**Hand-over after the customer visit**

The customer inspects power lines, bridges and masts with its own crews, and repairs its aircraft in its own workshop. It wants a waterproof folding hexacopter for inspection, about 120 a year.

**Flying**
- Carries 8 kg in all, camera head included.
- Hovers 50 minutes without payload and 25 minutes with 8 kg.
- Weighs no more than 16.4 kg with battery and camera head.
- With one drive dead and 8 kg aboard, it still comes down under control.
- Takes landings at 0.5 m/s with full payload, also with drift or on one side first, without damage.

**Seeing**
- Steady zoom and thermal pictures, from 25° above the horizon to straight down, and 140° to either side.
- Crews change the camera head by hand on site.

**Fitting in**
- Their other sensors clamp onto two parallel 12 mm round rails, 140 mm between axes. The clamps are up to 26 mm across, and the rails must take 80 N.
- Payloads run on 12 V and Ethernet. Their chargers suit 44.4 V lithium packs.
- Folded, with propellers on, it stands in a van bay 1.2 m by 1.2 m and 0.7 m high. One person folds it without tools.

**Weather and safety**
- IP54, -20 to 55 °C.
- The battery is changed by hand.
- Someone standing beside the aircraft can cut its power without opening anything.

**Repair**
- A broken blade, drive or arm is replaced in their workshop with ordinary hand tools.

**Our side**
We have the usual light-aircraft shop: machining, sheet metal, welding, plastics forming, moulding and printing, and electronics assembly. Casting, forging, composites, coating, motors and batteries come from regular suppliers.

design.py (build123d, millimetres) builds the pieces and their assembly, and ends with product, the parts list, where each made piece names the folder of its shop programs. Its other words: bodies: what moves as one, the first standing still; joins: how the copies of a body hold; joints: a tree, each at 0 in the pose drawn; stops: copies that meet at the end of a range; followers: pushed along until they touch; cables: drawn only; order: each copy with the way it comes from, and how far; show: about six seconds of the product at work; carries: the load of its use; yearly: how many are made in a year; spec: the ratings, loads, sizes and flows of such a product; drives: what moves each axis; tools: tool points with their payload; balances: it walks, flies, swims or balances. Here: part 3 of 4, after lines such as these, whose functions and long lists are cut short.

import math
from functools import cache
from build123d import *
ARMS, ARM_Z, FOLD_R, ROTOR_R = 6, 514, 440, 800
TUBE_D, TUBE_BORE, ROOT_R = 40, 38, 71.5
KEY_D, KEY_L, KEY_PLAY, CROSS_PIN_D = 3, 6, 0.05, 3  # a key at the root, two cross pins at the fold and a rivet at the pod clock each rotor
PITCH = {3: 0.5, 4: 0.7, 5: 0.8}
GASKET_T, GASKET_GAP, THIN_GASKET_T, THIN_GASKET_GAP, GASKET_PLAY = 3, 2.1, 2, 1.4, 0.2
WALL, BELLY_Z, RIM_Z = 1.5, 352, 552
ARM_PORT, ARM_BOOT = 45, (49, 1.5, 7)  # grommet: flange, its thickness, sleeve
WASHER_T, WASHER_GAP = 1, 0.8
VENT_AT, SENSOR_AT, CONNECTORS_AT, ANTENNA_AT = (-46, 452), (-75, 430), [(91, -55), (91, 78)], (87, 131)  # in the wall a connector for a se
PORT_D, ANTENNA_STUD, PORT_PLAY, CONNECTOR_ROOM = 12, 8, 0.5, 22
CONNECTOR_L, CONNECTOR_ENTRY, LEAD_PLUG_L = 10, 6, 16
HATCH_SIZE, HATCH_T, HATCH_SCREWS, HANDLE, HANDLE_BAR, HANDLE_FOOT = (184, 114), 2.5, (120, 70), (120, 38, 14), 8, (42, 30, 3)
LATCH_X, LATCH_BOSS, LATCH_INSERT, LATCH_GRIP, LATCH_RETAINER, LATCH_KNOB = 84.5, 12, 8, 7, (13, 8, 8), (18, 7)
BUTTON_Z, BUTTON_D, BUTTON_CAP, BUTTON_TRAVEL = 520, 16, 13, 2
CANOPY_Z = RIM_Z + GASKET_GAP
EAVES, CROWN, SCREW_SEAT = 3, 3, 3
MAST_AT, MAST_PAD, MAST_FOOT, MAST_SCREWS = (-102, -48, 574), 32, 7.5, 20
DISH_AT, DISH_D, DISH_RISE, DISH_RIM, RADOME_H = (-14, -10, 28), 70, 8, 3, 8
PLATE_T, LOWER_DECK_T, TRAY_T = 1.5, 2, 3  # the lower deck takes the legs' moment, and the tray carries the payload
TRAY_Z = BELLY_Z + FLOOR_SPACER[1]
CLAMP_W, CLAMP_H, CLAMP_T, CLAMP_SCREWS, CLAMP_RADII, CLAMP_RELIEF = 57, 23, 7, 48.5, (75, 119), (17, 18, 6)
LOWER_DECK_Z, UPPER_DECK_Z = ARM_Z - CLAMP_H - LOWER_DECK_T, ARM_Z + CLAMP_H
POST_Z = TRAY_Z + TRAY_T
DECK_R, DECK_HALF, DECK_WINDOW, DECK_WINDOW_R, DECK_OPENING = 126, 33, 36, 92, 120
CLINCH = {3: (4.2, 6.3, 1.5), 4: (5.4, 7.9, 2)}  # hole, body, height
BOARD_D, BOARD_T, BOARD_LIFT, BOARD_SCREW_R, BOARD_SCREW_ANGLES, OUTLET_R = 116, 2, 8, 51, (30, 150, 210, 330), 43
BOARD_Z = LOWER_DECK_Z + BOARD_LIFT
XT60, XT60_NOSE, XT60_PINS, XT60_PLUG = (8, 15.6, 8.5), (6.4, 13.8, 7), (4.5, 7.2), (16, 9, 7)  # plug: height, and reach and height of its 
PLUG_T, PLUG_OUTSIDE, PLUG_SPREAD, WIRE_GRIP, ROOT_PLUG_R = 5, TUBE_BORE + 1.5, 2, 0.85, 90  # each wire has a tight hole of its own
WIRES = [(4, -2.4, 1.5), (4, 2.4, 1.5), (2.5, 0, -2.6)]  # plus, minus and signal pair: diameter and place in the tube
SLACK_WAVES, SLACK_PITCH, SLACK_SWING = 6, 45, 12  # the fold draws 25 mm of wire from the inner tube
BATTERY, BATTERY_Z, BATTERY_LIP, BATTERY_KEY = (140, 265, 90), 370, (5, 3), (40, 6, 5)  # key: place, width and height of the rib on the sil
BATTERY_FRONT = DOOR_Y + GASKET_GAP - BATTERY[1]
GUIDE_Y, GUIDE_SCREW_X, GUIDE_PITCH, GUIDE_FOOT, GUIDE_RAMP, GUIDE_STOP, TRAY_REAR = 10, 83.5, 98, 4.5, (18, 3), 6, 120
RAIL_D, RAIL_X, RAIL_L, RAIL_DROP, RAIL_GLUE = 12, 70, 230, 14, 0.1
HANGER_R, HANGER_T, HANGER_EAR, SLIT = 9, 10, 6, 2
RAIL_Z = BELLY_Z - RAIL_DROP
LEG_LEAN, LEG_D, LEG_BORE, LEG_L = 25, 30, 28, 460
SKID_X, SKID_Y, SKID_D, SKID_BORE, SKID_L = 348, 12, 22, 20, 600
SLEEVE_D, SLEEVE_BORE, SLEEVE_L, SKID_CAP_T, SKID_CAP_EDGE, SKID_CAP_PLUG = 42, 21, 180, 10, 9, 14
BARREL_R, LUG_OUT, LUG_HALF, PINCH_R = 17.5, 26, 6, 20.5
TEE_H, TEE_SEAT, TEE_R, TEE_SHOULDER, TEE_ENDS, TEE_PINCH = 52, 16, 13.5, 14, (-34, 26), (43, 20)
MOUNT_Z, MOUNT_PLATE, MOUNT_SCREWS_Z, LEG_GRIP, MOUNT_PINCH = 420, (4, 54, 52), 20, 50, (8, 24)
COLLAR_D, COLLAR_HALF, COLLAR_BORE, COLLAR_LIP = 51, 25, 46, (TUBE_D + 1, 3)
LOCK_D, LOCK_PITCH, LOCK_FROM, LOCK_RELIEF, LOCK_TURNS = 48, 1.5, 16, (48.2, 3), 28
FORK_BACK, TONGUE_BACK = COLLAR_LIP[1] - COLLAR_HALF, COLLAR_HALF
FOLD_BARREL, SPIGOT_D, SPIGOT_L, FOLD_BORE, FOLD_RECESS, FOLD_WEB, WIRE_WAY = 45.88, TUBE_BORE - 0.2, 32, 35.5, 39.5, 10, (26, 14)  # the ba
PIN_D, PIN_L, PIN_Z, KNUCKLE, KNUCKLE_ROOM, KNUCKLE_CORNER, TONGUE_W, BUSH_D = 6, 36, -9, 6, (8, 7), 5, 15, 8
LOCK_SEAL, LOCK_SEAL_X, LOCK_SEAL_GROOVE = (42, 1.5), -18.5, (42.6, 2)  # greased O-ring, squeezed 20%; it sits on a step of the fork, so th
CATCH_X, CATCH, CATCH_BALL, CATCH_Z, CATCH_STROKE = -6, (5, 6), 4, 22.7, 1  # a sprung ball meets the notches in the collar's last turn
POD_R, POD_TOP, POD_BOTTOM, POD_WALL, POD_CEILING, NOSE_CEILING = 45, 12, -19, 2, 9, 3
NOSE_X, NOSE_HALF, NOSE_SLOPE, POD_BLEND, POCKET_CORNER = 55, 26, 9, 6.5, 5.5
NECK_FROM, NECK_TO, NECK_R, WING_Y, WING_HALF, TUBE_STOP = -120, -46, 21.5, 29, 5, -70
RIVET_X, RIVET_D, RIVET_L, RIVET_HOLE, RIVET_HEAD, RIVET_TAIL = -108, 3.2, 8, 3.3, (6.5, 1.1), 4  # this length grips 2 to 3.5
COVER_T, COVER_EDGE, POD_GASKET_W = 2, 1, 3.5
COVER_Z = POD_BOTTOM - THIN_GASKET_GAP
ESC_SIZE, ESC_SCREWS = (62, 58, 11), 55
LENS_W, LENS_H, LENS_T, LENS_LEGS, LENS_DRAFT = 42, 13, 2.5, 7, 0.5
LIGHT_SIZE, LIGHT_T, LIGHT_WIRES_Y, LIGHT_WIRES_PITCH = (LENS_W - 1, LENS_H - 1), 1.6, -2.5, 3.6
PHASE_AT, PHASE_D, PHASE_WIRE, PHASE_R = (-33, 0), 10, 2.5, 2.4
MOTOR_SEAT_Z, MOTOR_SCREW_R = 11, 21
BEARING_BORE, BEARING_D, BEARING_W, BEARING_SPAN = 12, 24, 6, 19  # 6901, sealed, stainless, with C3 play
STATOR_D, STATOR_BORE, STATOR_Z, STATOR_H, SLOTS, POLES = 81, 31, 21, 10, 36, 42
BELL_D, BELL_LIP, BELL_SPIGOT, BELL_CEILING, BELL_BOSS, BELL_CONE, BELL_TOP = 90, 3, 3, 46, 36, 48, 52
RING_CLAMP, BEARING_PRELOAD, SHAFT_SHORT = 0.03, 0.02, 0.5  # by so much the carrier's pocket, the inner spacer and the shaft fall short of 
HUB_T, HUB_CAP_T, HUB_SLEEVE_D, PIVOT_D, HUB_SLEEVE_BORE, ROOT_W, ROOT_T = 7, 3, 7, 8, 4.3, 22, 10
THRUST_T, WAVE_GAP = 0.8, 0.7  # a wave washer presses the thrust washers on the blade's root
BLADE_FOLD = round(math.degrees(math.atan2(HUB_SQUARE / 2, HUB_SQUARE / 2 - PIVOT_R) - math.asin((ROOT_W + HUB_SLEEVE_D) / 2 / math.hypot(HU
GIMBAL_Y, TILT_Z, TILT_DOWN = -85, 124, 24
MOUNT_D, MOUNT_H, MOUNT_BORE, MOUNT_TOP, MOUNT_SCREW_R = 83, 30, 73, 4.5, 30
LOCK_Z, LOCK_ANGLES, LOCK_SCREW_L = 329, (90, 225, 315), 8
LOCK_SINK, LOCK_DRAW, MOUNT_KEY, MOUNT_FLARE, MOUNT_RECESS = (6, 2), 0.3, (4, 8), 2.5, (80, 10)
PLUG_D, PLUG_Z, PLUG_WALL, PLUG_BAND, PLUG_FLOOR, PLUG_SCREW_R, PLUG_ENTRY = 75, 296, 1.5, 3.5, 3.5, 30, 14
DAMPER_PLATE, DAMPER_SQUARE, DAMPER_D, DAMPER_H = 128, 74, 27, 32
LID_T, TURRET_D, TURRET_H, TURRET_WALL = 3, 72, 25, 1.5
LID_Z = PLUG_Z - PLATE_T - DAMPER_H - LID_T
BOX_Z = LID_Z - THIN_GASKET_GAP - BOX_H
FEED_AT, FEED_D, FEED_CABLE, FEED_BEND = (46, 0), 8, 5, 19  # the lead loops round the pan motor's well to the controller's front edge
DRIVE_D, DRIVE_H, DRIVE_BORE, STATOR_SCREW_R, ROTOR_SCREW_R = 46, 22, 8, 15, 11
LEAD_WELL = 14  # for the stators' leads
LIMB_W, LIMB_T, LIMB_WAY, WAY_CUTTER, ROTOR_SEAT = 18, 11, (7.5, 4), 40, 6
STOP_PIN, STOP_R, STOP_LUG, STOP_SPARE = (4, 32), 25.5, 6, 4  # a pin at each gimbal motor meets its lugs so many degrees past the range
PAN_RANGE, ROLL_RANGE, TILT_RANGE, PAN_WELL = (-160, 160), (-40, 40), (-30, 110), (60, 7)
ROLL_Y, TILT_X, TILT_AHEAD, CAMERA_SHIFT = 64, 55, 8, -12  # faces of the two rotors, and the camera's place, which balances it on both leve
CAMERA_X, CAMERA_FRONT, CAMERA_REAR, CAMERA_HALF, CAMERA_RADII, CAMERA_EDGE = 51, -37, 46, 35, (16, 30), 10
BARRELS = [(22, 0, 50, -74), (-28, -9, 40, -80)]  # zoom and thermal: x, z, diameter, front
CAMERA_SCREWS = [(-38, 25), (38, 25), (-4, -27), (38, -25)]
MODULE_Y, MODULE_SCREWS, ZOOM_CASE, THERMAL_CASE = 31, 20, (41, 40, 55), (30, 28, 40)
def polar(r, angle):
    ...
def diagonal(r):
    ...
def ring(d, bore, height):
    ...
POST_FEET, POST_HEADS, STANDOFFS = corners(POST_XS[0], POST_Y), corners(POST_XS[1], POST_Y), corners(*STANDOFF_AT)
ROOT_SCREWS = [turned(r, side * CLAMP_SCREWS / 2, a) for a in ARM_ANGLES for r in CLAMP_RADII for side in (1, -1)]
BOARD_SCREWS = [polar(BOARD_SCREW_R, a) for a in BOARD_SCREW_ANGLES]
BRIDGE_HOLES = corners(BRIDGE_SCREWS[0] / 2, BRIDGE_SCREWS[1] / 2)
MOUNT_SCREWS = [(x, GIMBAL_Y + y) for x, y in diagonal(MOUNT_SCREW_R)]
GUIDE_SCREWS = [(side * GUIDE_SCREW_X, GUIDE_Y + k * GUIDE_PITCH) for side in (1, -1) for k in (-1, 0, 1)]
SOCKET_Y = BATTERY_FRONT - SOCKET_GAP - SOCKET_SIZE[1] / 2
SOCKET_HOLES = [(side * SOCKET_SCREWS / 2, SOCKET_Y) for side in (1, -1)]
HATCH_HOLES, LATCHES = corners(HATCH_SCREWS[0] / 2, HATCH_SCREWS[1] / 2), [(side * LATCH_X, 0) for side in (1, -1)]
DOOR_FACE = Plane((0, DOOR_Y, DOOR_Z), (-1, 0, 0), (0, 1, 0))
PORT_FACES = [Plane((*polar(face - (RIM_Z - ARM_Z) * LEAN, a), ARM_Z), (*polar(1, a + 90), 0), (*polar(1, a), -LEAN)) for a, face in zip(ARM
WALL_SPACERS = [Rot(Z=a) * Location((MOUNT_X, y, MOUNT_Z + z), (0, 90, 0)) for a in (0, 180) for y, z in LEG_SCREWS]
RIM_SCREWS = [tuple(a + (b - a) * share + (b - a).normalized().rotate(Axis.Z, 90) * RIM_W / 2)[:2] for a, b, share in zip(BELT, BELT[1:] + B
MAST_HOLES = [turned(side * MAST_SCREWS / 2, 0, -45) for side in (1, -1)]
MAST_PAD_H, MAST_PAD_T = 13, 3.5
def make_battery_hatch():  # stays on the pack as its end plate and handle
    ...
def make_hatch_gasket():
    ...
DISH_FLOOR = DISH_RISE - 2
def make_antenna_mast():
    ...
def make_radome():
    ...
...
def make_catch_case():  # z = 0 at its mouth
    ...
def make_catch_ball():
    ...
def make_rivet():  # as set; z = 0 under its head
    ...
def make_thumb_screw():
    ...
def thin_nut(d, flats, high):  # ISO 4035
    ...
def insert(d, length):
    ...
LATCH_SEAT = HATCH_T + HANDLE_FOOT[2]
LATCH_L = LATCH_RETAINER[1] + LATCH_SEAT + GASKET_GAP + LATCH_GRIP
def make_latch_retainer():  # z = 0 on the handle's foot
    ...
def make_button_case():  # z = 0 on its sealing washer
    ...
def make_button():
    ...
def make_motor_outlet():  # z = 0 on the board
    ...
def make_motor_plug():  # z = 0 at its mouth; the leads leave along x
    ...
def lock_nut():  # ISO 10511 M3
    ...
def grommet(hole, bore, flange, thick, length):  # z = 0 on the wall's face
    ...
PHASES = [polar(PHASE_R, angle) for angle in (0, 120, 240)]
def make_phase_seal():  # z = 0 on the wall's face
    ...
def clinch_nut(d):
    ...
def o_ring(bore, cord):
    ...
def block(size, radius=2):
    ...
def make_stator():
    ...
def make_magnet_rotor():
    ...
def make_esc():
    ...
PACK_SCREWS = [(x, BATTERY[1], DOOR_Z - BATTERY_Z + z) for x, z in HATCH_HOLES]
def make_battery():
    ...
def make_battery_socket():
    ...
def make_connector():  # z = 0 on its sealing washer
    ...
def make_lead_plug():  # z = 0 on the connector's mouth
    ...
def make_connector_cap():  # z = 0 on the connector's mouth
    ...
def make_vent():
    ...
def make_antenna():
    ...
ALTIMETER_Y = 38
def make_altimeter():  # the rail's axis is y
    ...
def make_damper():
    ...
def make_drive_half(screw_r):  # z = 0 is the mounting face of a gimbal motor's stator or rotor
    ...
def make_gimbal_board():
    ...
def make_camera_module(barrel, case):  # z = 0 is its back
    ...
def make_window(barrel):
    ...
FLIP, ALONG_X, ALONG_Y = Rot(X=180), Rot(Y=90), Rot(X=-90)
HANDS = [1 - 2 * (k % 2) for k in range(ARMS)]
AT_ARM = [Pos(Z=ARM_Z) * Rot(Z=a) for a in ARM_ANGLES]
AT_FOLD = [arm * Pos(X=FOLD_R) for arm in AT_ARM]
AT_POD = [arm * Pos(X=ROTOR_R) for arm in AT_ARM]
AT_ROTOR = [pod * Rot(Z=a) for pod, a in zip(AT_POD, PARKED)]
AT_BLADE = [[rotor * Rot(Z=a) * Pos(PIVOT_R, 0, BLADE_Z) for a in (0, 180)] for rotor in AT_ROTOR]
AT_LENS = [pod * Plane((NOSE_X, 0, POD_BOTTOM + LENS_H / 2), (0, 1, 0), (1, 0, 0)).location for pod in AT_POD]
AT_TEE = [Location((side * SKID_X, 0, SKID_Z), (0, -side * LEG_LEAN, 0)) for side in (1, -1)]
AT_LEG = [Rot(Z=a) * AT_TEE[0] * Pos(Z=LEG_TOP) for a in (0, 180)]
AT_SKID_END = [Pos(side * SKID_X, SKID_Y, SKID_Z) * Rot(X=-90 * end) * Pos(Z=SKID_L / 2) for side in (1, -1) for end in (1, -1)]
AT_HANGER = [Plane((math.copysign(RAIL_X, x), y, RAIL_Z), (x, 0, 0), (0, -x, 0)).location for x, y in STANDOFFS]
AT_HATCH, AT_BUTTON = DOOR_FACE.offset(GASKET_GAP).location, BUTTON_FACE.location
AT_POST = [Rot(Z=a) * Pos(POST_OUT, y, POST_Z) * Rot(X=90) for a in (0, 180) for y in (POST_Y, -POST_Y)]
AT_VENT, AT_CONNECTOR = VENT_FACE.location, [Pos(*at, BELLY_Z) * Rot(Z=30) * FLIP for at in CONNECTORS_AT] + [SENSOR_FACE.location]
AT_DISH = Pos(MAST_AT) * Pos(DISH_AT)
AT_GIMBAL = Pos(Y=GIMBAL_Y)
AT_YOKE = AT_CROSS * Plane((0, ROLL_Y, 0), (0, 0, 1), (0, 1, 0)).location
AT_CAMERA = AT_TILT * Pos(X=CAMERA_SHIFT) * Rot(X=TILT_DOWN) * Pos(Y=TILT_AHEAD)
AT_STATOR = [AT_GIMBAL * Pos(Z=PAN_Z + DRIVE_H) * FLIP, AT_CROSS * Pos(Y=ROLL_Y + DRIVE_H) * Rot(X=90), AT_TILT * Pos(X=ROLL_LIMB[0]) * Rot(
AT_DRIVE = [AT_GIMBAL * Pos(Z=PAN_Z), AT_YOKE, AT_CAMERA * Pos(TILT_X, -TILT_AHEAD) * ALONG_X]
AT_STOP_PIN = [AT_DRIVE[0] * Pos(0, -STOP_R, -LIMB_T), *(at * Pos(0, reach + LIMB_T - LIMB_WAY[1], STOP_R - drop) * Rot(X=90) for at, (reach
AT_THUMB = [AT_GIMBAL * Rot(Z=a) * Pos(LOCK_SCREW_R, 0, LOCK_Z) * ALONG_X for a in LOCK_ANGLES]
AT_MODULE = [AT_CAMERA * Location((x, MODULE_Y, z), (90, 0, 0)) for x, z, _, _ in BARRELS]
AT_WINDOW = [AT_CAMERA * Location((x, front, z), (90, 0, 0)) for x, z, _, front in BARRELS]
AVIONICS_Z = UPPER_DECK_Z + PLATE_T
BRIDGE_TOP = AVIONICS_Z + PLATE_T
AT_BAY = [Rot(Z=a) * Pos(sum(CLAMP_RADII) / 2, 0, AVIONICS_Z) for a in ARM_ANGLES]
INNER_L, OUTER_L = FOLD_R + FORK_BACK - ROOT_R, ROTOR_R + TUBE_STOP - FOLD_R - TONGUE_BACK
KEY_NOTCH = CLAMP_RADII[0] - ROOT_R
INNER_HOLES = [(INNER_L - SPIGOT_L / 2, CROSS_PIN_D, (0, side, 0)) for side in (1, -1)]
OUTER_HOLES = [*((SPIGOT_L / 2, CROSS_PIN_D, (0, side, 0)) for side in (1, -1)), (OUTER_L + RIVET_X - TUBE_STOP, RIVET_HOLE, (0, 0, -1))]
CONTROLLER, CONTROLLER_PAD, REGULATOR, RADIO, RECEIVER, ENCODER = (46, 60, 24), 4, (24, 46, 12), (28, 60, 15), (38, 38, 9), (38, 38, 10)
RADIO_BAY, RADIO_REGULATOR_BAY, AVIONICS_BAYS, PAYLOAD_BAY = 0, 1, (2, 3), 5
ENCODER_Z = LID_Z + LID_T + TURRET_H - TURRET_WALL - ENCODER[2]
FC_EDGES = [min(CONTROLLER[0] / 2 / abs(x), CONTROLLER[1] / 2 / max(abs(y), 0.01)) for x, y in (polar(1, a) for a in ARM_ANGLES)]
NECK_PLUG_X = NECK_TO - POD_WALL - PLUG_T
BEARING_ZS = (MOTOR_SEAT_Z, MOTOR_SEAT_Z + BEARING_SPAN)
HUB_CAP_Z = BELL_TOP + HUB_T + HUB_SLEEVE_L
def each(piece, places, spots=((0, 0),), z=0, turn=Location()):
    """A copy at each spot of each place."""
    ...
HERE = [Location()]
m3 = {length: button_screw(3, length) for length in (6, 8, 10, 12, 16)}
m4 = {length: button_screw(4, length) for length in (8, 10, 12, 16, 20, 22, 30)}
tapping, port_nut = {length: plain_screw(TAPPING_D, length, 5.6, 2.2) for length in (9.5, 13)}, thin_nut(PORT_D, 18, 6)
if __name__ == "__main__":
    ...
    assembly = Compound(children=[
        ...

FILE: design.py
        *each(m3[10], HERE, RIM_SCREWS, CANOPY_Z + SCREW_SEAT),  # Canopy screw
        *each(grommet(ARM_PORT, TUBE_D - 0.8, *ARM_BOOT), [face.location for face in PORT_FACES]),  # Arm seal
        AT_HATCH * make_battery_hatch(),  # Battery hatch-1
        AT_HATCH * Pos(Z=-GASKET_T) * make_hatch_gasket(),  # Hatch gasket-1
        *each(m4[10], [AT_HATCH], HATCH_HOLES, HATCH_T),  # Hatch screw
        *each(insert(5, LATCH_INSERT), [DOOR_FACE.location], LATCHES),  # Hatch nut
        *each(make_latch_retainer(), [AT_HATCH], LATCHES, LATCH_SEAT),  # Thumb screw retainer
        *each(plain_screw(5, LATCH_L, *LATCH_KNOB), [AT_HATCH], LATCHES, LATCH_SEAT + LATCH_RETAINER[1]),  # Hatch thumb screw
        AT_BUTTON * Pos(Z=WASHER_GAP) * make_button_case(),  # Stop switch-1
        AT_BUTTON * Pos(Z=WASHER_GAP) * make_button(),  # Stop button-1
        AT_BUTTON * Pos(Z=(WASHER_GAP - WASHER_T) / 2) * ring(BUTTON_D + 4, BUTTON_D, WASHER_T),  # Switch seal-1
        AT_BUTTON * Pos(Z=-WALL) * FLIP * thin_nut(BUTTON_D, 19, 3),  # Switch nut-1
        AT_VENT * Pos(Z=WASHER_GAP) * make_vent(),  # Vent-1
        *each(make_connector(), AT_CONNECTOR[::2], z=WASHER_GAP),  # Payload connector
        AT_CONNECTOR[2] * Pos(Z=WASHER_GAP + CONNECTOR_L) * make_connector_cap(),  # Connector cap-1
        AT_CONNECTOR[0] * Pos(Z=WASHER_GAP + CONNECTOR_L) * make_lead_plug(),  # Payload lead plug-1
        AT_CONNECTOR[1] * Pos(Z=WASHER_GAP) * make_connector(),  # Altimeter connector-1
        AT_CONNECTOR[1] * Pos(Z=WASHER_GAP + CONNECTOR_L) * make_lead_plug(),  # Altimeter lead plug-1
        *each(ring(15, PORT_D, WASHER_T), [AT_VENT, *AT_CONNECTOR], z=(WASHER_GAP - WASHER_T) / 2),  # Port seal
        *each(port_nut, [AT_VENT, *AT_CONNECTOR], z=-WALL, turn=FLIP),  # Port nut
        Pos(*ANTENNA_AT, BELLY_Z - WASHER_GAP) * make_antenna(),  # Antenna-1
        Pos(*ANTENNA_AT, BELLY_Z - (WASHER_GAP + WASHER_T) / 2) * ring(12, ANTENNA_STUD, WASHER_T),  # Antenna seal-1
        Pos(*ANTENNA_AT, BELLY_Z + WALL) * thin_nut(ANTENNA_STUD, 13, 4),  # Antenna nut-1
        Pos(MAST_AT) * make_antenna_mast(),  # Antenna mast-1
        *each(tapping[9.5], [Pos(MAST_AT)], MAST_HOLES, -MAST_PAD_T, FLIP),  # Mast screw
        AT_DISH * Pos(Z=DISH_FLOOR) * block(RECEIVER, 6),  # Satellite receiver-1
        AT_DISH * Pos(Z=DISH_RISE + DISH_RIM) * make_radome(),  # Radome-1

        Pos(Z=TRAY_Z) * make_tray(),  # Tray-1
        Pos(Z=POST_Z) * make_battery_guide(),  # Battery guide-1
        Pos(Z=POST_Z) * make_left_battery_guide(),  # Left battery guide-1
        Pos(0, SOCKET_Y, POST_Z) * make_battery_socket(),  # Battery socket-1
        *each(plain_stud(3, 15), HERE, GUIDE_SCREWS + SOCKET_HOLES, TRAY_Z),  # Tray stud
        *each(lock_nut(), HERE, GUIDE_SCREWS + SOCKET_HOLES, POST_Z + GUIDE_FOOT),  # Tray nut
        Pos(0, BATTERY_FRONT, BATTERY_Z) * make_battery(),  # Battery-1
        *each(make_leg_post(), AT_POST),  # Leg post
        *each(make_standoff(), HERE, STANDOFFS, POST_Z),  # Standoff
        *each(m4[16], HERE, POST_FEET, BELLY_Z, FLIP),  # Belly screw
        *each(make_rail_hanger(), AT_HANGER),  # Rail hanger
        *each(m4[20], HERE, STANDOFFS, BELLY_Z - HANGER_EAR, FLIP),  # Hanger screw

        *each(ring(RAIL_D, RAIL_D - 2, RAIL_L), HERE, [(side * RAIL_X, -RAIL_L / 2) for side in (1, -1)], RAIL_Z, ALONG_Y),  # Payload rail
        Pos(RAIL_X, ALTIMETER_Y, RAIL_Z) * make_altimeter(),  # Radar altimeter-1
        Pos(Z=LOWER_DECK_Z) * make_lower_deck(),  # Lower deck-1
        *each(clinch_nut(4), HERE, ROOT_SCREWS, LOWER_DECK_Z, FLIP),  # Clinch nut
        *each(ring(CLINCH[3][0], 3, BOARD_LIFT), HERE, BOARD_SCREWS, LOWER_DECK_Z),  # Board post
        *each(m4[12], HERE, POST_HEADS + STANDOFFS, LOWER_DECK_Z + LOWER_DECK_T),  # Deck screw, thread lock
        Pos(Z=BOARD_Z) * make_power_board(),  # Power board-1
        *each(m3[8], HERE, BOARD_SCREWS, BOARD_Z + BOARD_T),  # Board screw
        *each(make_motor_outlet(), AT_ARM, [(OUTLET_R, 0)], BOARD_Z + BOARD_T - ARM_Z),  # Motor outlet
        *each(make_motor_plug(), AT_ARM, [(OUTLET_R, 0)], BOARD_Z + BOARD_T + XT60[2] - ARM_Z),  # Motor plug
        *each(make_root_clamp(), [arm * Plane.YZ.offset(sum(CLAMP_RADII) / 2).location for arm in AT_ARM]),  # Root clamp
        *each(dowel(KEY_D, KEY_L), AT_ARM, [(CLAMP_RADII[0], 0)], CLAMP_H - KEY_L),  # Root key
        Pos(Z=UPPER_DECK_Z) * make_upper_deck(),  # Upper deck-1
        *each(cap_screw(4, 55), HERE, ROOT_SCREWS, AVIONICS_Z),  # Root screw
        *each(clinch_nut(3), HERE, BRIDGE_HOLES, UPPER_DECK_Z, FLIP),  # Bridge nut
        Pos(Z=AVIONICS_Z) * make_controller_bridge(),  # Controller bridge-1
        *each(m3[6], HERE, BRIDGE_HOLES, BRIDGE_TOP),  # Bridge screw
        Pos(Z=BRIDGE_TOP) * block((*CONTROLLER[:2], CONTROLLER_PAD)),  # Controller pad-1
        Pos(Z=BRIDGE_TOP + CONTROLLER_PAD) * block(CONTROLLER, 4),  # Flight controller-1
        *each(block(REGULATOR), [AT_BAY[k] for k in AVIONICS_BAYS]),  # Avionics regulator
        AT_BAY[PAYLOAD_BAY] * block(REGULATOR),  # Payload regulator-1
        AT_BAY[RADIO_REGULATOR_BAY] * block(REGULATOR),  # Radio regulator-1
        AT_BAY[RADIO_BAY] * block(RADIO),  # Radio-1

        *each(make_leg_socket(), AT_LEG),  # Leg socket
        *each(m4[20], WALL_SPACERS, z=MOUNT_PLATE[0]),  # Leg screw
        *each(ring(LEG_D, LEG_BORE, LEG_L), AT_TEE, z=TEE_SEAT),  # Leg tube
        *each(make_skid_tee(), AT_TEE),  # Skid tee
        *each(cap_screw(4, 12), [leg * Location((PINCH_R, -LUG_HALF, z - LEG_GRIP), (90, 0, 0)) for leg in AT_LEG for z in MOUNT_PINCH]
              + [tee * Pos(LUG_HALF, -PINCH_R, z) * ALONG_X for tee in AT_TEE for z in TEE_PINCH]),  # Leg pinch screw
        *each(ring(SKID_D, SKID_BORE, SKID_L), AT_SKID_END[::2], z=-SKID_L),  # Skid tube
        *each(make_skid_sleeve(), AT_SKID_END, z=-SLEEVE_L),  # Skid sleeve
        *each(make_skid_cap(), AT_SKID_END),  # Skid cap

        *each(arm_tube(INNER_L, INNER_HOLES, KEY_NOTCH), AT_ARM, [(ROOT_R, 0)]),  # Inner arm tube
        *each(make_wire_plug(), [place * Plane.YZ.offset(x).location for pair in zip(AT_ARM, AT_POD) for place, x in zip(pair, (ROOT_PLUG_R, NECK_PLUG_X))]),  # Wire plug
        *each(make_hinge_fork(), AT_FOLD),  # Hinge fork
        *each(o_ring(*LOCK_SEAL), AT_FOLD, [(LOCK_SEAL_X, 0)], turn=ALONG_X),  # Collar seal
        *each(make_lock_collar(), AT_FOLD),  # Lock collar
        *each(make_catch_case(), AT_FOLD, [(CATCH_X, 0)], CATCH_Z),  # Collar catch
        *each(make_catch_ball(), AT_FOLD, [(CATCH_X, 0)], CATCH_Z + CATCH_BALL_Z),  # Catch ball
        *each(ring(CROSS_PIN_D, CROSS_PIN_D - 1.2, TUBE_D), AT_FOLD, [(x, -TUBE_D / 2) for x in CROSS_PIN_XS], turn=ALONG_Y),  # Cross pin
        *each(make_disc_spring(), [fold * Location((0, side * TONGUE_W / 2, PIN_Z), (-90 * side, 0, 0)) for fold in AT_FOLD for side in (1, -1)]),  # Hinge spring washer
        *each(dowel(PIN_D, PIN_L), AT_FOLD, [(0, -PIN_L / 2)], PIN_Z, ALONG_Y),  # Hinge pin
        *each(ring(BUSH_D, PIN_D + 0.05, TONGUE_W), AT_FOLD, [(0, -TONGUE_W / 2)], PIN_Z, ALONG_Y),  # Hinge bush
        *each(make_hinge_tongue(), AT_FOLD),  # Hinge tongue
        *each(arm_tube(OUTER_L, OUTER_HOLES), AT_FOLD, [(TONGUE_BACK, 0)]),  # Outer arm tube

        *each(make_pod_housing(), AT_POD),  # Pod housing
        *each(make_phase_seal(), AT_POD, [PHASE_AT], POD_CEILING, FLIP),  # Phase grommet
        *each(cap_screw(4, 12), AT_POD, PINCHES, WING_HALF),  # Pod pinch screw
        *each(make_rivet(), AT_POD, [(RIVET_X, 0)], -NECK_R, FLIP),  # Pod rivet
        *each(make_light_lens(), AT_LENS),  # Light lens
        *each(make_light_board(), AT_LENS, z=-LENS_T - LENS_LEGS - LIGHT_T),  # Light board
        *each(make_pod_gasket(), AT_POD, z=COVER_Z),  # Pod gasket
        *each(make_pod_cover(), AT_POD, z=COVER_Z),  # Pod cover
        *each(m3[8], AT_POD, COVER_SCREWS + ESC_HOLES, COVER_Z - COVER_T, FLIP),  # Pod cover screw
        *each(make_esc(), AT_POD, z=COVER_Z),  # Motor controller
        *each(make_stator_carrier(), AT_POD),  # Stator carrier
        *each(m4[8], AT_POD, diagonal(MOTOR_SCREW_R), POD_CEILING, FLIP),  # Motor screw, thread lock
        *each(make_stator(), AT_POD),  # Motor stator
        *each(ring(BEARING_D, 16.2, BEARING_W), [pod * Pos(Z=z) for pod in AT_POD for z in BEARING_ZS]),  # Bearing outer ring
        *each(ring(15.8, BEARING_BORE, BEARING_W), [pod * Pos(Z=z) for pod in AT_POD for z in BEARING_ZS]),  # Bearing inner ring
        *each(make_bearing_spacer(), AT_POD, z=MOTOR_SEAT_Z + BEARING_W),  # Bearing spacer
        *each(make_inner_spacer(), AT_ROTOR, z=MOTOR_SEAT_Z + BEARING_W + BEARING_PRELOAD / 2),  # Inner spacer
        *each(make_motor_shaft(), AT_ROTOR),  # Motor shaft
        *each(ring(15, 5.3, 1.2), AT_ROTOR, z=MOTOR_SEAT_Z, turn=FLIP),  # Shaft washer
        *each(button_screw(5, 12), AT_ROTOR, z=MOTOR_SEAT_Z - 1.2, turn=FLIP),  # Shaft screw, thread lock
        *each(make_magnet_rotor(), AT_ROTOR),  # Motor rotor
        *each(make_motor_bell(), AT_ROTOR),  # Motor bell
        *each(make_hub_plate(), AT_ROTOR, z=BELL_TOP),  # Hub plate
        *each(make_hub_sleeve(), AT_ROTOR, HUB_SCREWS, BELL_TOP + HUB_T),  # Hub sleeve
        *each(make_pivot_sleeve(), AT_ROTOR, PIVOTS, BELL_TOP + HUB_T),  # Pivot sleeve
        *each(ring(18, PIVOT_D, THRUST_T), [blade * Pos(Z=z) for pair in AT_BLADE for z in (-ROOT_T / 2 - THRUST_T, ROOT_T / 2) for blade in pair]),  # Blade washer
        *each(ring(16, 8.4, 0.5), sum(AT_BLADE, []), z=ROOT_T / 2 + THRUST_T),  # Wave washer
        *each(make_blade(1), sum(AT_BLADE[0::2], [])),  # Propeller blade CCW
        *each(make_blade(-1), sum(AT_BLADE[1::2], [])),  # Propeller blade CW
        *each(make_hub_cap(), AT_ROTOR, z=HUB_CAP_Z),  # Hub cap
        *each(m4[30], AT_ROTOR, HUB_SCREWS, HUB_CAP_Z + HUB_CAP_T),  # Hub screw, thread lock
        *each(m4[22], AT_ROTOR, PIVOTS, HUB_CAP_Z + HUB_CAP_T),  # Blade screw, thread lock

        AT_GIMBAL * Pos(Z=BELLY_Z) * make_payload_socket(),  # Payload socket-1
        *each(m4[10], HERE, MOUNT_SCREWS, POST_Z),  # Payload screw
        *each(make_thumb_screw(), AT_THUMB),  # Payload thumb screw
        AT_GIMBAL * Pos(PLUG_BAND - MOUNT_BORE / 2, 0, MOUNT_KEY_Z) * Rot(Y=-90) * dowel(*MOUNT_KEY),  # Payload key-1
        AT_GIMBAL * Pos(Z=PLUG_Z) * make_payload_plug(),  # Payload plug-1
        AT_GIMBAL * Pos(Z=PLUG_Z - PLATE_T) * make_damper_plate(),  # Damper plate-1
        *each(m3[6], [AT_GIMBAL], diagonal(PLUG_SCREW_R), PLUG_Z - PLATE_T, FLIP),  # Plug screw
        *each(make_damper(), [AT_GIMBAL], DAMPERS, LID_Z + LID_T),  # Damper
        *each(m4[8], [AT_GIMBAL * Pos(Z=PLUG_Z), AT_GIMBAL * Pos(Z=LID_Z) * FLIP], DAMPERS),  # Damper screw
        AT_GIMBAL * Pos(Z=LID_Z) * make_gimbal_lid(),  # Gimbal lid-1
        AT_GIMBAL * Pos(Z=ENCODER_Z) * block(ENCODER),  # Video encoder-1
        AT_GIMBAL * Pos(Z=LID_Z - THIN_GASKET_T) * make_lid_gasket(),  # Lid gasket-1
        AT_GIMBAL * Pos(*FEED_AT, LID_Z + LID_T) * grommet(FEED_D, FEED_CABLE - 0.5, FEED_D + 3, 1, LID_T + 1),  # Lid grommet-1
        AT_GIMBAL * Pos(Z=BOX_Z) * make_gimbal_box(),  # Gimbal box-1
        *each(tapping[13], [AT_GIMBAL], BOX_HOLES, LID_Z + LID_T),  # Lid screw
        AT_GIMBAL * Pos(Z=BOX_Z + BOARD_BOSS) * make_gimbal_board(),  # Gimbal controller-1
        *each(tapping[9.5], [AT_GIMBAL], GIMBAL_BOARD_HOLES, BOX_Z + BOARD_BOSS + 1.6),  # Controller screw
        *each(make_drive_half(STATOR_SCREW_R), AT_STATOR),  # Gimbal motor stator
        *each(make_drive_half(ROTOR_SCREW_R), AT_DRIVE),  # Gimbal motor rotor
        *each(m3[10], AT_STATOR[:1], diagonal(STATOR_SCREW_R), -PAN_SEAT, FLIP),  # Gimbal stator screw
        *each(m3[10], AT_DRIVE[2:], diagonal(ROTOR_SCREW_R), -ROTOR_SEAT, FLIP),  # Gimbal rotor screw
        *each(m3[16], AT_STATOR[1:], diagonal(STATOR_SCREW_R), -LIMB_T, FLIP),  # Limb stator screw
        *each(m3[16], AT_DRIVE[:2], diagonal(ROTOR_SCREW_R), -LIMB_T, FLIP),  # Limb rotor screw
        *each(dowel(*STOP_PIN), AT_STOP_PIN),  # Gimbal stop pin
        AT_DRIVE[0] * make_pan_arm(),  # Pan arm-1
        AT_YOKE * make_roll_yoke(),  # Roll yoke-1
        AT_CAMERA * make_camera_shell(),  # Camera shell-1
        AT_CAMERA * make_camera_cover(),  # Camera cover-1
        AT_CAMERA * SPLIT.offset(-THIN_GASKET_GAP).location * make_camera_gasket(),  # Camera gasket-1
        AT_CAMERA * Pos(-CAMERA_X, -TILT_AHEAD) * Rot(Y=-90) * make_camera_cap(),  # Camera cap-1
        AT_CAMERA * MODULE_FACE.location * make_camera_heat_sink(),  # Camera heat sink-1
        *each(tapping[13], [AT_CAMERA * SPLIT.location], CAMERA_SCREWS, -COVER_SEAT, FLIP),  # Camera cover screw
        AT_MODULE[0] * make_camera_module(BARRELS[0], ZOOM_CASE),  # Zoom camera-1
        AT_MODULE[1] * make_camera_module(BARRELS[1], THERMAL_CASE),  # Thermal camera-1
        *each(m3[12], [AT_CAMERA * MODULE_FACE.location], MODULE_HOLES, -SINK_T, FLIP),  # Camera screw
        AT_WINDOW[0] * make_window(BARRELS[0]),  # Zoom window-1
        AT_WINDOW[1] * make_window(BARRELS[1]),  # Thermal window-1
    ])


def spot(place, x=0, y=0, z=0):
    return [round(v, 3) for v in (place * Pos(x, y, z)).position]


def way(place, x=0, y=0, z=0):
    return [round(v, 6) for v in ((place * Pos(x, y, z)).position - place.position).normalized()]


def run(name, count, group=0):
    """The names of count copies: the first lot, or a later one."""
    return [f"{name}-{group * count + k + 1}" for k in range(count)]


def put(copies, direction=None, travel=40, **more):
    step = {"put": [copies] if isinstance(copies, str) else copies, **more}
    return {**step, "from": list(direction), "travel": travel} if direction else step


def made(name, material, finish, **more):
    return {name: {"folder": name.lower().replace(" ", "_"), "material": material, "finish": finish, **more}}


def bought(name, what, finish=None, grams=None, **more):
    return {name: {"bought": what, **({"finish": finish} if finish else {}), **({"grams": grams} if grams else {}), **more}}


def thread(d, start, end, male=False, pitch=None):
    return {"male": male, "d": d, "pitch": pitch or PITCH[d], "from": list(start), "to": list(end)}


def tapped_base(spots, d=3, depth=7):
    return [thread(d, (x, y, 0), (x, y, depth)) for x, y in spots]


def carbon_tube(name, d, bore, length, extra=""):
    return bought(name, f"roll-wrapped carbon fibre tube {d} x {bore} x {length}, ground{extra}", CARBON, round(math.pi / 4 * (d * d - bore * bore) * length * 0.00155), material="carbon fibre")


ALU, PLATE, NYLON, STAINLESS = "aluminium 6061-T6", "aluminium 5052-H32", "PA12", "stainless steel 316"
ANODISED, SHELL, CARBON, RUBBER, BRIGHT = "#242427 anodised aluminium", "#202023 plastic", "#1b1b1e plastic", "black rubber", "stainless steel"
X, Y, Z = (1, 0, 0), (0, 1, 0), (0, 0, 1)
LEFT, AHEAD, BELOW = (-1, 0, 0), (0, -1, 0), (0, 0, -1)
MODULE_THREADS = tapped_base([(side * MODULE_SCREWS / 2, 0) for side in (1, -1)])
GIMBAL_MOTOR = "gimbal motor 46 x 22, brushless, 0.25 N m, peak 0.5, hollow shaft, two ball bearings, magnetic encoder, labyrinth seal, 12 V"
M12_POLES = {"Payload": "Y-coded, two supply pairs of 6 A and Ethernet", "Altimeter": "A-coded, 5 poles"}
BALL_PLUNGER = "ball spring plunger 5 x 6, smooth, stainless, 15 N"
STOP_SWITCH = "latching push button switch 16 mm, red, IP67, 48 V 2 A"
PANEL_SCREW = "captive panel screw M5, knurled knob with hexagon socket, sprung, in a press-in retainer"
ROTOR_MOTOR = "frameless brushless outrunner motor 8110, 36N42P, 100 rpm/V, 44.4 V 700 W, sensorless"

pieces = {name: entry for piece in [
    *(made(name, NYLON, SHELL) for name in ("Rim frame", "Door frame", "Canopy", "Battery hatch", "Antenna mast", "Battery guide", "Left battery guide", "Gimbal box", "Gimbal lid", "Camera shell", "Camera cover")),
    *(made(name, "ASA", SHELL) for name in ("Hull", "Skid cap")),
    made("Radome", NYLON, "#55565a plastic"),
    made("Wire plug", "silicone", RUBBER),
    *(made(f"{name} gasket", "foam", RUBBER) for name in ("Canopy", "Hatch", "Pod", "Lid", "Camera")),
    made("Skid sleeve", "foam", "#2b2b2d rubber"),
    *(made(name, ALU, ANODISED) for name in ("Tray", "Lower deck")),
    *(made(name, PLATE, ANODISED) for name in ("Upper deck", "Controller bridge", "Damper plate")),
    *(made(name, ALU, ANODISED) for name in ("Leg post", "Standoff", "Root clamp", "Rail hanger", "Leg socket", "Skid tee", "Hinge fork", "Pod housing", "Pod cover", "Stator carrier", "Bearing spacer",
                                             "Inner spacer", "Motor bell", "Hub plate", "Hub cap", "Payload socket", "Payload plug", "Pan arm", "Roll yoke", "Camera heat sink")),
    *(made(name, ALU, ANODISED, threads=[thread(LOCK_D, (LOCK_FROM, 0, 0), (COLLAR_HALF, 0, 0), male, LOCK_PITCH)]) for name, male in (("Hinge tongue", True), ("Lock collar", False))),
    made("Hub sleeve", ALU, "clear anodised aluminium"),
    *(made(name, STAINLESS, BRIGHT) for name in ("Motor shaft", "Pivot sleeve", "Camera cap")),
    made("Light lens", "PC", "clear"),
    made("Power board", "FR4", "green plastic"),
    made("Light board", "FR4", "white plastic"),
    carbon_tube("Inner arm tube", TUBE_D, TUBE_BORE, INNER_L, ", drilled and notched"),
    carbon_tube("Outer arm tube", TUBE_D, TUBE_BORE, OUTER_L, " and drilled"),
    carbon_tube("Leg tube", LEG_D, LEG_BORE, LEG_L),
    carbon_tube("Skid tube", SKID_D, SKID_BORE, SKID_L),
    carbon_tube("Payload rail", RAIL_D, RAIL_D - 2, RAIL_L),
    *(bought(f"Propeller blade {hand}", f"folding propeller blade 30 x 11 inch, carbon fibre, {hand}", "#98959b plastic", 58, material="carbon fibre") for hand in ("CCW", "CW")),
    bought("Motor stator", ROTOR_MOTOR, "copper", 180),
    bought("Motor rotor", ROTOR_MOTOR, "#26262a paint", 100),
    bought("Motor controller", "potted motor controller (ESC) 44.4 V 40 A, with 12 V light output", "black plastic", 60, threads=tapped_base(ESC_HOLES, depth=8)),
    *(bought(f"Bearing {name} ring", "BEARING 6901", BRIGHT) for name in ("outer", "inner")),
    bought("Shaft washer", "washer DIN 9021 M5, stainless A4", BRIGHT, 1.4),
    bought("Blade washer", f"acetal thrust washer {PIVOT_D} x 18 x {THRUST_T}", "black plastic", 0.25, material="acetal (POM)"),
    bought("Wave washer", "DIN137 M8", BRIGHT),
    bought("Hinge pin", f"hardened dowel pin ISO 8734 {PIN_D} x {PIN_L}, stainless", BRIGHT, 7.9, material="stainless steel 420"),
    bought("Hinge bush", f"wrapped bronze plain bearing {PIN_D} x {BUSH_D} x {TONGUE_W}, PTFE-lined", "bronze", 2.6, material="phosphor bronze"),
    bought("Hinge spring washer", "disc spring DIN 2093 A 12.5, stainless", BRIGHT, 0.5, material="stainless spring steel 301"),
    bought("Collar catch", BALL_PLUNGER, BRIGHT, 0.4),
    bought("Catch ball", BALL_PLUNGER, BRIGHT, 0.3),
    bought("Cross pin", f"coiled spring pin ISO 8750 {CROSS_PIN_D} x {TUBE_D}, stainless", BRIGHT, 1.4, material="stainless spring steel 301"),
    bought("Root key", f"ISO2338 {KEY_D}x{KEY_L}", BRIGHT),
    bought("Payload key", "ISO2338 {}x{}".format(*MOUNT_KEY), BRIGHT),
    bought("Gimbal stop pin", "ISO2338 {}x{}".format(*STOP_PIN), BRIGHT),
    bought("Pod rivet", f"closed-end blind rivet ISO 15973 {RIVET_D} x {RIVET_L}, aluminium, black", ANODISED, 0.3, material=ALU, set=True),
    bought("Collar seal", "ORING {}x{}".format(*LOCK_SEAL), material="rubber EPDM"),
    bought("Arm seal", f"EPDM sleeve grommet for a {TUBE_D} mm tube in a {ARM_PORT} mm hole", RUBBER, 5, material="rubber EPDM"),
    bought("Lid grommet", f"EPDM sleeve grommet for a {FEED_CABLE} mm cable in an {FEED_D} mm hole", RUBBER, 0.3, material="rubber EPDM"),
    bought("Phase grommet", f"EPDM grommet for three {PHASE_WIRE} mm wires in a {PHASE_D} mm hole", RUBBER, 0.4, material="rubber EPDM"),
    bought("Port seal", f"EPDM sealing washer {PORT_D} x 15 x 1", RUBBER, 0.1, material="rubber EPDM"),
    bought("Antenna seal", f"EPDM sealing washer {ANTENNA_STUD} x 12 x 1", RUBBER, 0.1, material="rubber EPDM"),
    bought("Floor spacer", "aluminium shoulder washer 7 x 4.2 x 2, flange 12 x 0.5, anodised", ANODISED, 0.23, material=ALU),
    bought("Wall spacer", "aluminium spacer 10 x 4.2 x 8, anodised", ANODISED, 1.4, material=ALU),
    bought("Tray stud", "STUD M3x15", BRIGHT),
    bought("Tray nut", "ISO10511 M3", BRIGHT),
    bought("Canopy insert", "INSERT M3x5"),
    bought("Hatch nut", f"INSERT M5x{LATCH_INSERT}"),
    bought("Clinch nut", "CLINCH M4", BRIGHT),
    bought("Bridge nut", "CLINCH M3", BRIGHT),
    bought("Board post", f"STANDOFF M3x{BOARD_LIFT}", BRIGHT),
    bought("Port nut", "ISO4035 M12x1.5", BRIGHT),
    bought("Antenna nut", "ISO4035 M8x0.75", BRIGHT),
    *(bought(f"{name} connector", f"circular panel socket M12, {poles}, IP67", BRIGHT, 11,
             threads=[thread(PORT_D, (0, 0, 0), (0, 0, -CONNECTOR_L), True, 1.5), thread(PORT_D, (0, 0, CONNECTOR_L), (0, 0, CONNECTOR_L - CONNECTOR_ENTRY), False, 1)]) for name, poles in M12_POLES.items()),
    *(bought(f"{name} lead plug", f"circular plug M12, {poles}, IP67, moulded onto its lead", "black plastic", 9, threads=[thread(PORT_D, (0, 0, 0), (0, 0, 0.5 - CONNECTOR_ENTRY), True, 1)])
      for name, poles in M12_POLES.items()),
    bought("Connector cap", "screw cap M12 x 1 for a panel socket, with seal, IP67", "black plastic", 2, threads=[thread(PORT_D, (0, 0, 0), (0, 0, 0.5 - CONNECTOR_ENTRY), True, 1)]),
    bought("Stop switch", STOP_SWITCH, ANODISED, 12, threads=[thread(BUTTON_D, (0, 0, 0), (0, 0, -12), True, 1)]),
    bought("Stop button", STOP_SWITCH, "red plastic", 1),
    bought("Switch nut", f"panel nut M{BUTTON_D} x 1, 19 across, nickel-plated brass", BRIGHT, 2.5, threads=[thread(BUTTON_D, (0, 0, 0), (0, 0, 3), False, 1)]),
    bought("Switch seal", f"EPDM sealing washer {BUTTON_D} x {BUTTON_D + 4} x 1", RUBBER, 0.1, material="rubber EPDM"),
    bought("Motor outlet", "XT60 board socket, upright, keyed, 60 A", "yellow plastic", 3.5),
    bought("Motor plug", "XT60 plug, right-angled, keyed, 60 A", "yellow plastic", 4),
    bought("Vent", "membrane vent M12 x 1.5, PTFE, stainless body", BRIGHT, 12, threads=[thread(PORT_D, (0, 0, 0), (0, 0, -10), True, 1.5)]),
    bought("Antenna", "dipole antenna 2.4 GHz with sealed bulkhead foot", "black plastic", 30, threads=[thread(ANTENNA_STUD, (0, 0, 0), (0, 0, 9), True, 0.75)]),
    bought("Hatch thumb screw", PANEL_SCREW, ANODISED, 8, threads=[thread(5, (0, 0, -LATCH_L + LATCH_GRIP + 1), (0, 0, -LATCH_L), True)]),
    bought("Thumb screw retainer", PANEL_SCREW, ANODISED, 3),
    bought("Payload thumb screw", f"knurled thumb screw M5 x {LOCK_SCREW_L} with cone point and locking patch, stainless A4, black knob", SHELL, 11,
           threads=[thread(5, (0, 0, 0), (0, 0, 2 - LOCK_SCREW_L), True)]),
    *(bought(name, size, BRIGHT) for size, names in {
        "ISO7380 M3x6": ("Plug screw", "Bridge screw"),
        "ISO7380 M3x8": ("Pod cover screw", "Board screw"),
        "ISO7380 M3x10": ("Canopy screw", "Gimbal stator screw", "Gimbal rotor screw"),
        "ISO7380 M3x12": ("Camera screw",),
        "ISO7380 M3x16": ("Limb stator screw", "Limb rotor screw"),
        "ISO7380 M4x8": ("Damper screw", "Motor screw, thread lock"),
        "ISO7380 M4x10": ("Payload screw", "Hatch screw"),
        "ISO7380 M4x12": ("Deck screw, thread lock",),
        "ISO7380 M4x16": ("Belly screw",),
        "ISO7380 M4x20": ("Hanger screw", "Leg screw"),
        "ISO7380 M4x22": ("Blade screw, thread lock",),
        "ISO7380 M4x30": ("Hub screw, thread lock",),
        "ISO7380 M5x12": ("Shaft screw, thread lock",),
        "ISO4762 M4x12": ("Leg pinch screw", "Pod pinch screw"),
        "ISO4762 M4x55": ("Root screw",),
        "TAPPING 2.9x9.5": ("Mast screw", "Controller screw"),
        "TAPPING 2.9x13": ("Lid screw", "Camera cover screw")}.items() for name in names),
    bought("Battery", "lithium battery pack 12S 44.4 V 30 Ah 1330 Wh in a hard keyed case, with protection, thermistor, fuse and an output switch worked by an enable loop", "#3a3d44 plastic", 5700,
           threads=[thread(4, (x, y, z), (x, y - 9, z)) for x, y, z in PACK_SCREWS]),
    bought("Battery socket", "blind-mate battery connector, anti-spark, 150 A, with four signal poles, floating 1 mm in its bracket", "yellow plastic", 35),
    bought("Flight controller", "flight controller with three inertial units and barometer, 5 V 3 W", "orange plastic", 75),
    bought("Controller pad", "self-adhesive damping foam pad", "grey rubber", 2, material="foam"),
    bought("Avionics regulator", "DC-DC converter module 60 V to 5 V 5 A", "blue plastic", 22),
    bought("Payload regulator", "DC-DC converter module 60 V to 12 V 8 A, with two outputs limited to 5.5 A and 2.5 A", "blue plastic", 32),
    bought("Radio regulator", "DC-DC converter module 60 V to 12 V 2 A", "blue plastic", 14),
    bought("Video encoder", "two-channel video encoder module with Ethernet and serial bridge, 12 V 2 W", "green plastic", 16),
    bought("Radio", "command and video radio module 2.4 GHz, 12 V 6 W, two switched Ethernet ports and a serial port, external antenna", "grey plastic", 50),
    bought("Satellite receiver", "GNSS receiver module with patch antenna and compass, 5 V", "white plastic", 25),
    bought("Radar altimeter", "radar altimeter 24 GHz, 12 V 2 W, IP67, with clip for a 12 mm rail", SHELL, 85),
    bought("Damper", "silicone vibration mount 27 x 32, M4 both ends", "#2b2b2d rubber", 10, material="silicone", threads=[thread(4, (0, 0, 0), (0, 0, 7)), thread(4, (0, 0, DAMPER_H), (0, 0, DAMPER_H - 7))]),
    bought("Gimbal motor stator", GIMBAL_MOTOR, ANODISED, 58, threads=tapped_base(diagonal(STATOR_SCREW_R))),
    bought("Gimbal motor rotor", GIMBAL_MOTOR, ANODISED, 42, threads=tapped_base(diagonal(ROTOR_SCREW_R))),
    bought("Gimbal controller", "three-axis gimbal controller module, 12 V 3 x 1.5 A", "green plastic", 22),
    bought("Zoom camera", "20x zoom camera block with inertial sensor, 12 V 4 W", "black plastic", 190, threads=MODULE_THREADS),
    bought("Thermal camera", "thermal camera core 640 x 512 with lens, 12 V 1.5 W", "black plastic", 70, threads=MODULE_THREADS),
    bought("Zoom window", "coated glass window 40 x 2", "#151a20 paint", 6, material="glass"),
    bought("Thermal window", "germanium window 30 x 2", "#2a2233 paint", 7, material="glass"),
] for name, entry in piece.items()}

# Rails and cables:
# 44.4 V; 32 A in hover without payload, 56 A with 8 kg, 95 A with all motors at their rating, 150 A for seconds: battery (fuse and switch inside), socket, two 8 AWG leads, power board,
#   six XT60 outlets and plugs, two 12 AWG wires to each motor controller.
# The stop button on the tail lies in the battery's enable loop: it switches the aircraft on once the hatch is shut, and cuts the drives and everything else.
# Each motor controller: three phases to its stator, 12 V 0.04 A to its light board, a signal pair from the flight controller.
# Four regulators, each on its own fuse of the power board:
#   5 V 5 A, twice: to the flight controller, and through it to the satellite receiver.
#   12 V 2 A, 0.7 A used: to the radio, and to the radar altimeter by its own connector.
#   12 V 8 A, by two limited outputs. 5.5 A, 5.2 A used at most: to the payload connector in the floor, and so to the video encoder, the cameras and the gimbal controller, which drives the three gimbal motors
#   and reads their encoders. 2.5 A: to the payload connector in the wall, for a sensor on the rails. Each of the two connectors has its own Ethernet port on the radio.
# Video and the gimbal's commands: cameras, encoder, Ethernet through the payload connector, radio. The flight controller reads radio, altimeter, power board and battery.
# The leads plug into the bought units and wear a braided sleeve through each fold; the small plugs, the sleeves and the cable ties aren't drawn
bodies, joins, joints, stops, followers, drives, cables, arm_steps, propeller_steps = {"frame": []}, [], [], [], [], [], [], [], []


def cable(d, finish, *legs):
    """Each leg: a body, a place, and points (x, y, z, heading) in that place."""
    cables.append({"d": d, "finish": finish, "through": [[body, spot(place, *p[:3]), way(place, *p[3])] for body, place, *points in legs for p in points]})


ORIGIN, FC_Z, LEAD_Z = Location(), BRIDGE_TOP + 12, BOARD_Z + BOARD_T + XT60[2] + XT60_PLUG[0] - XT60_PLUG[2] / 2
for k, (arm, fold, pod, rotor, hand) in enumerate(zip(AT_ARM, AT_FOLD, AT_POD, AT_ROTOR, HANDS)):
    n = k + 1
    outer, spinner, nut = f"outer arm {n}", f"rotor {n}", f"collar {n}"
    inner_tube, outer_tube, fork, tongue, collar, housing, carrier, stator, shaft, bell = (
        f"{name}-{n}" for name in ("Inner arm tube", "Outer arm tube", "Hinge fork", "Hinge tongue", "Lock collar", "Pod housing", "Stator carrier", "Motor stator", "Motor shaft", "Motor bell"))
    outer_rings, inner_rings, sleeves, washers = run("Bearing outer ring", 2, k), run("Bearing inner ring", 2, k), run("Hub sleeve", 4, k), run("Blade washer", 4, k)
    pivots, waves, plugs = run("Pivot sleeve", 2, k), run("Wave washer", 2, k), run("Wire plug", 2, k)
    blades, cover_screws = run(f"Propeller blade {'CCW' if hand > 0 else 'CW'}", 2, k // 2), run("Pod cover screw", 6, k)
    cross_pins, springs, ball = run("Cross pin", 2, k), run("Hinge spring washer", 2, k), f"Catch ball-{n}"
    bodies[nut], bodies[f"catch {n}"] = [collar], [ball]
    bodies[outer] = [tongue, outer_tube, housing, carrier, stator, plugs[1], cross_pins[1], *outer_rings, *cover_screws, *run("Pod pinch screw", 4, k), *run("Motor screw, thread lock", 4, k),
                     *(f"{name}-{n}" for name in ("Hinge bush", "Pod rivet", "Phase grommet", "Light lens", "Light board", "Pod gasket", "Pod cover", "Motor controller", "Bearing spacer"))]
    bodies[spinner] = [shaft, bell, *inner_rings, *sleeves, *pivots, *washers, *waves, *run("Hub screw, thread lock", 4, k), *run("Blade screw, thread lock", 2, k),
                       *(f"{name}-{n}" for name in ("Inner spacer", "Shaft washer", "Shaft screw, thread lock", "Motor rotor", "Hub plate", "Hub cap"))]
    joins += [[inner_tube, fork, "glue"], [inner_tube, plugs[0], "press"], [f"Hinge pin-{n}", fork, "press"], [f"Hinge bush-{n}", tongue, "press"], [tongue, outer_tube, "glue"],
              [housing, outer_tube, "clamp"], [f"Light lens-{n}", housing, "glue"], [f"Light board-{n}", f"Light lens-{n}", "glue"], [stator, carrier, "glue"],
              [plugs[1], housing, "press"], [f"Pod gasket-{n}", f"Pod cover-{n}", "glue"], [f"Phase grommet-{n}", housing, "press"], [f"Arm seal-{n}", "Hull-1", "press"],
              [shaft, bell, "press"], [f"Motor rotor-{n}", bell, "glue"], *([race, carrier, "press"] for race in outer_rings), *([race, shaft, "press"] for race in inner_rings),
              [f"Root clamp-{n}", inner_tube, "clamp"], [f"Root key-{n}", f"Root clamp-{n}", "press"], [cross_pins[0], fork, "press"], [cross_pins[1], tongue, "press"],
              [f"Collar catch-{n}", fork, "press"], [f"Pod rivet-{n}", housing, "stake"], [f"Motor outlet-{n}", "Power board-1", "solder"], [f"Motor plug-{n}", f"Motor outlet-{n}", "press"]]
    joins += [[carrier, housing, "glue"], [f"Motor controller-{n}", f"Pod cover-{n}", "glue"]]  # screwed down in heat-conducting sealant, which parts with a blade
    # Six turns take the collar off its thread; it is then slid back, which its range counts as further turns
    joints += [{"name": f"lock {n}", "type": "screw", "on": "frame", "moves": nut, "at": spot(fold), "axis": way(fold, -1), "pitch": LOCK_PITCH, "range": [0, 360 * LOCK_TURNS], "comes_out": True},
               {"name": f"fold {n}", "type": "hinge", "on": "frame", "moves": outer, "at": spot(fold, z=PIN_Z), "axis": way(fold, y=1), "range": [0, 90],
                "after": {f"lock {n}": 360 * LOCK_TURNS}, "holds_by": [collar, tongue]},
               {"name": f"catch {n}", "type": "slide", "on": "frame", "moves": f"catch {n}", "at": spot(fold, CATCH_X, 0, CATCH_Z), "axis": list(Z), "range": [-CATCH_STROKE, 0]},
               {"name": spinner, "type": "hinge", "on": outer, "moves": spinner, "at": spot(pod, z=STATOR_Z), "axis": way(pod, z=1)}]
    followers.append({"joint": f"catch {n}", "between": [ball, collar], "toward": 1})
    stops += [{"joint": f"fold {n}", "at": angle, "between": [tongue, fork]} for angle in (0, 90)]
    drives.append({"joint": spinner, "by": [stator, f"Motor rotor-{n}"], "rated": 2, "peak": 2.7, "speed": 3300 * 6, "brake": False})
    for j, (blade, at) in enumerate(zip(blades, AT_BLADE[k])):
        name = f"blade {n}{'ab'[j]}"
        bodies[name] = [blade]
        joints.append({"name": name, "type": "hinge", "on": spinner, "moves": name, "at": spot(at), "axis": way(at, z=1), "range": [-BLADE_FOLD, BLADE_FOLD], "holds_by": [washers[2 + j], blade]})
        stops += [{"joint": name, "at": side * BLADE_FOLD, "between": [blade, sleeves[post]]} for side, post in zip((1, -1), ((0, 3), (2, 1))[j])]

    for (d, y, z), colour in zip(WIRES, ("red", "black", "white")):
        wide = PLUG_SPREAD * y, PLUG_SPREAD * z
        source = [(OUTLET_R + XT60_PLUG[1], 1.5 * y, LEAD_Z - ARM_Z, X)] if colour != "white" else [(FC_EDGES[k], 0, FC_Z - ARM_Z, X), (DECK_OPENING / 2 - 4, 0, CLAMP_H - 2, BELOW)]
        slack, over = [(ROOT_PLUG_R + (j + 0.8) * SLACK_PITCH, y + SLACK_SWING * (-1) ** j, z, X) for j in range(SLACK_WAVES)], z + WIRE_WAY[1] / 2
        cable(d, f"{colour} rubber", ("frame", arm, *source, (ROOT_PLUG_R - 3, *wide, X), (ROOT_PLUG_R + PLUG_T + 2, *wide, X), *slack, (FOLD_R + CROSS_PIN_XS[0], y, over, X), (FOLD_R - 8, y, over, X)),
              (outer, fold, (8, y, over, X), (CROSS_PIN_XS[1], y, over, X), (150, y + 8, z, X)),
              (outer, pod, (NECK_PLUG_X - 3, *wide, X), (NECK_TO + 3, *wide, X), (-ESC_SIZE[0] / 2 + 5, 3 * y, COVER_Z + ESC_SIZE[2], BELOW)))
    for dx, y in PHASES:
        x = PHASE_AT[0] + dx
        cable(PHASE_WIRE, "yellow rubber", (outer, pod, (x + 7, y, COVER_Z + ESC_SIZE[2], Z), (x, y, POD_CEILING - 2, Z), (x, y, STATOR_Z - 2.5, Z)))
    for side, colour in ((-1, "red"), (1, "black")):
        y, z = side * LIGHT_WIRES_PITCH / 2, POD_BOTTOM + LENS_H / 2 + LIGHT_WIRES_Y
        cable(1, f"{colour} rubber", (outer, pod, (ESC_SIZE[0] / 2, y, z, X), (NOSE_X - LENS_T - LENS_LEGS - LIGHT_T, y, z, X)))

    above, below, out, inward, aside = way(pod, z=1), way(pod, z=-1), way(arm, 1), way(arm, -1), way(arm, y=1)
    arm_steps += [
        {"group": f"stator {n}", "steps": [put(carrier), put(stator, above), put([outer_rings[1], inner_rings[1]], below), put([f"Bearing spacer-{n}", f"Inner spacer-{n}"], below),
                                           put([outer_rings[0], inner_rings[0]], below)]},
        {"group": f"bell {n}", "steps": [put(bell), put(shaft, above, 60), put(f"Motor rotor-{n}", below)]},
        {"group": f"light {n}", "steps": [put(f"Light lens-{n}"), put(f"Light board-{n}", inward)]},
        {"group": f"pod cover {n}", "steps": [put(f"Pod cover-{n}"), put(f"Motor controller-{n}", above), put(cover_screws[4:], below), put(f"Pod gasket-{n}", above)]},
        {"group": f"pod {n}", "steps": [put(housing), put(plugs[1], inward, 90), put(f"Phase grommet-{n}", below), put(f"@stator {n}", above),
                                        put(run("Motor screw, thread lock", 4, k), below, 50), put(f"@bell {n}", above, 60), put(f"Shaft washer-{n}", below),
                                        put(f"Shaft screw, thread lock-{n}", below, 50), put(f"@light {n}", below), put(f"@pod cover {n}", below), put(cover_screws[:4], below)]},
        {"group": f"outer tube {n}", "steps": [put(tongue), put(f"Hinge bush-{n}", aside), put(outer_tube, out, 60), put(cross_pins[1], aside, 50)]},
        {"group": f"arm {n}", "steps": [put(fork), put([f"Collar catch-{n}", ball], above), put(f"Collar seal-{n}", inward, 60), put(inner_tube, inward, 60), put(cross_pins[0], aside, 50),
                                        put(f"@outer tube {n}", out), put(springs, below), put(f"Hinge pin-{n}", aside, 50), put(collar, inward, INNER_L + 70, aside={ball: [0, 0, -CATCH_STROKE]}),
                                        put(f"@pod {n}", out, 70), put(f"Pod rivet-{n}", below), put(run("Pod pinch screw", 4, k), above), put(plugs[0], inward)]},
        put(f"@arm {n}", out, 140), put(f"Motor plug-{n}", Z)]
    propeller_steps += [put(f"Hub plate-{n}", above), put(sleeves + pivots, above), put(washers[:2], above), put(blades, above), put(washers[2:], above), put(waves, above), put(f"Hub cap-{n}", above),
                        put(run("Hub screw, thread lock", 4, k) + run("Blade screw, thread lock", 2, k), above)]

# Gimbal
stator_screws = [run("Gimbal stator screw", 4), *(run("Limb stator screw", 4, k) for k in range(2))]
rotor_screws, stop_pins = [*(run("Limb rotor screw", 4, k) for k in range(2)), run("Gimbal rotor screw", 4)], run("Gimbal stop pin", 3)
bodies["pan arm"] = ["Gimbal motor rotor-1", "Pan arm-1", "Gimbal motor stator-2", *rotor_screws[0], *stator_screws[1], *stop_pins[:2]]
bodies["roll yoke"] = ["Gimbal motor rotor-2", "Roll yoke-1", "Gimbal motor stator-3", *rotor_screws[1], *stator_screws[2], stop_pins[2]]
bodies["camera"] = ["Gimbal motor rotor-3", "Camera shell-1", "Camera cover-1", "Camera gasket-1", "Camera cap-1", "Camera heat sink-1", "Zoom camera-1", "Thermal camera-1", "Zoom window-1",
                    "Thermal window-1", *rotor_screws[2], *run("Camera cover screw", 4), *run("Camera screw", 4)]
for k, (name, on, moves, axis, limits) in enumerate([("pan", "frame", "pan arm", Z, list(PAN_RANGE)), ("roll", "pan arm", "roll yoke", Y, list(ROLL_RANGE)),
                                                     ("tilt", "roll yoke", "camera", X, [end - TILT_DOWN for end in TILT_RANGE])]):
    joints.append({"name": name, "type": "hinge", "on": on, "moves": moves, "at": spot(AT_DRIVE[k], z=DRIVE_H / 2), "axis": list(axis), "range": limits})
    drives.append({"joint": name, "by": [f"Gimbal motor stator-{k + 1}", f"Gimbal motor rotor-{k + 1}"], "rated": 0.25, "peak": 0.5, "speed": 90, "brake": False})


def limb_way(x, reach, drop, bend, ends=False):
    """A cable's way along a gimbal limb, from one hollow shaft into the next, or to the next stator's terminals."""
    sunk = LIMB_WAY[1] / 2 + 0.5
    y, r = reach + LIMB_T - sunk, bend - sunk
    last = (math.copysign(LEAD_R, x), reach, -drop, AHEAD) if ends else (x, reach - 3, -drop, AHEAD)
    elbow = [(x, y - r + dy, dz - r - sunk, (0, dz, -dy)) for dy, dz in (polar(r, a) for a in (90, 60, 30, 0))]
    return (x, 0, 3, BELOW), (x, 7, -sunk, Y), *elbow, (x, y, 7 - drop, BELOW), last


def from_controller(x, y=0):
    return "frame", AT_GIMBAL, (x, y, BOX_Z + BOARD_BOSS, BELOW), (x, y, PAN_Z + DRIVE_H, BELOW)


LEAD_R = LEAD_WELL / 2 - 1.5
cable(2.2, RUBBER, from_controller(0), ("pan arm", AT_DRIVE[0], *limb_way(0, *PAN_LIMB)), ("roll yoke", AT_YOKE, *limb_way(0, *ROLL_LIMB)),
      ("camera", AT_CAMERA, (TILT_X, -TILT_AHEAD, 0, LEFT), (BARRELS[0][0] + ZOOM_CASE[0] / 2, -TILT_AHEAD, 0, LEFT)))
cable(3, RUBBER, ("frame", AT_GIMBAL, (0, 0, BOX_Z + BOARD_BOSS + 7, Z), (0, 0, ENCODER_Z, Z)))
for side, colour in ((1, RUBBER), (-1, "grey rubber")):  # phases and encoder of the pan, roll and tilt motors
    cable(1.1, colour, from_controller(0, side * LEAD_R))
    cable(1.1, colour, from_controller(side * 3), ("pan arm", AT_DRIVE[0], *limb_way(side * 3, *PAN_LIMB, True)))
    cable(1.1, colour, from_controller(side * 1.8), ("pan arm", AT_DRIVE[0], *limb_way(side * 1.8, *PAN_LIMB)), ("roll yoke", AT_YOKE, *limb_way(side * 1.8, *ROLL_LIMB, True)))
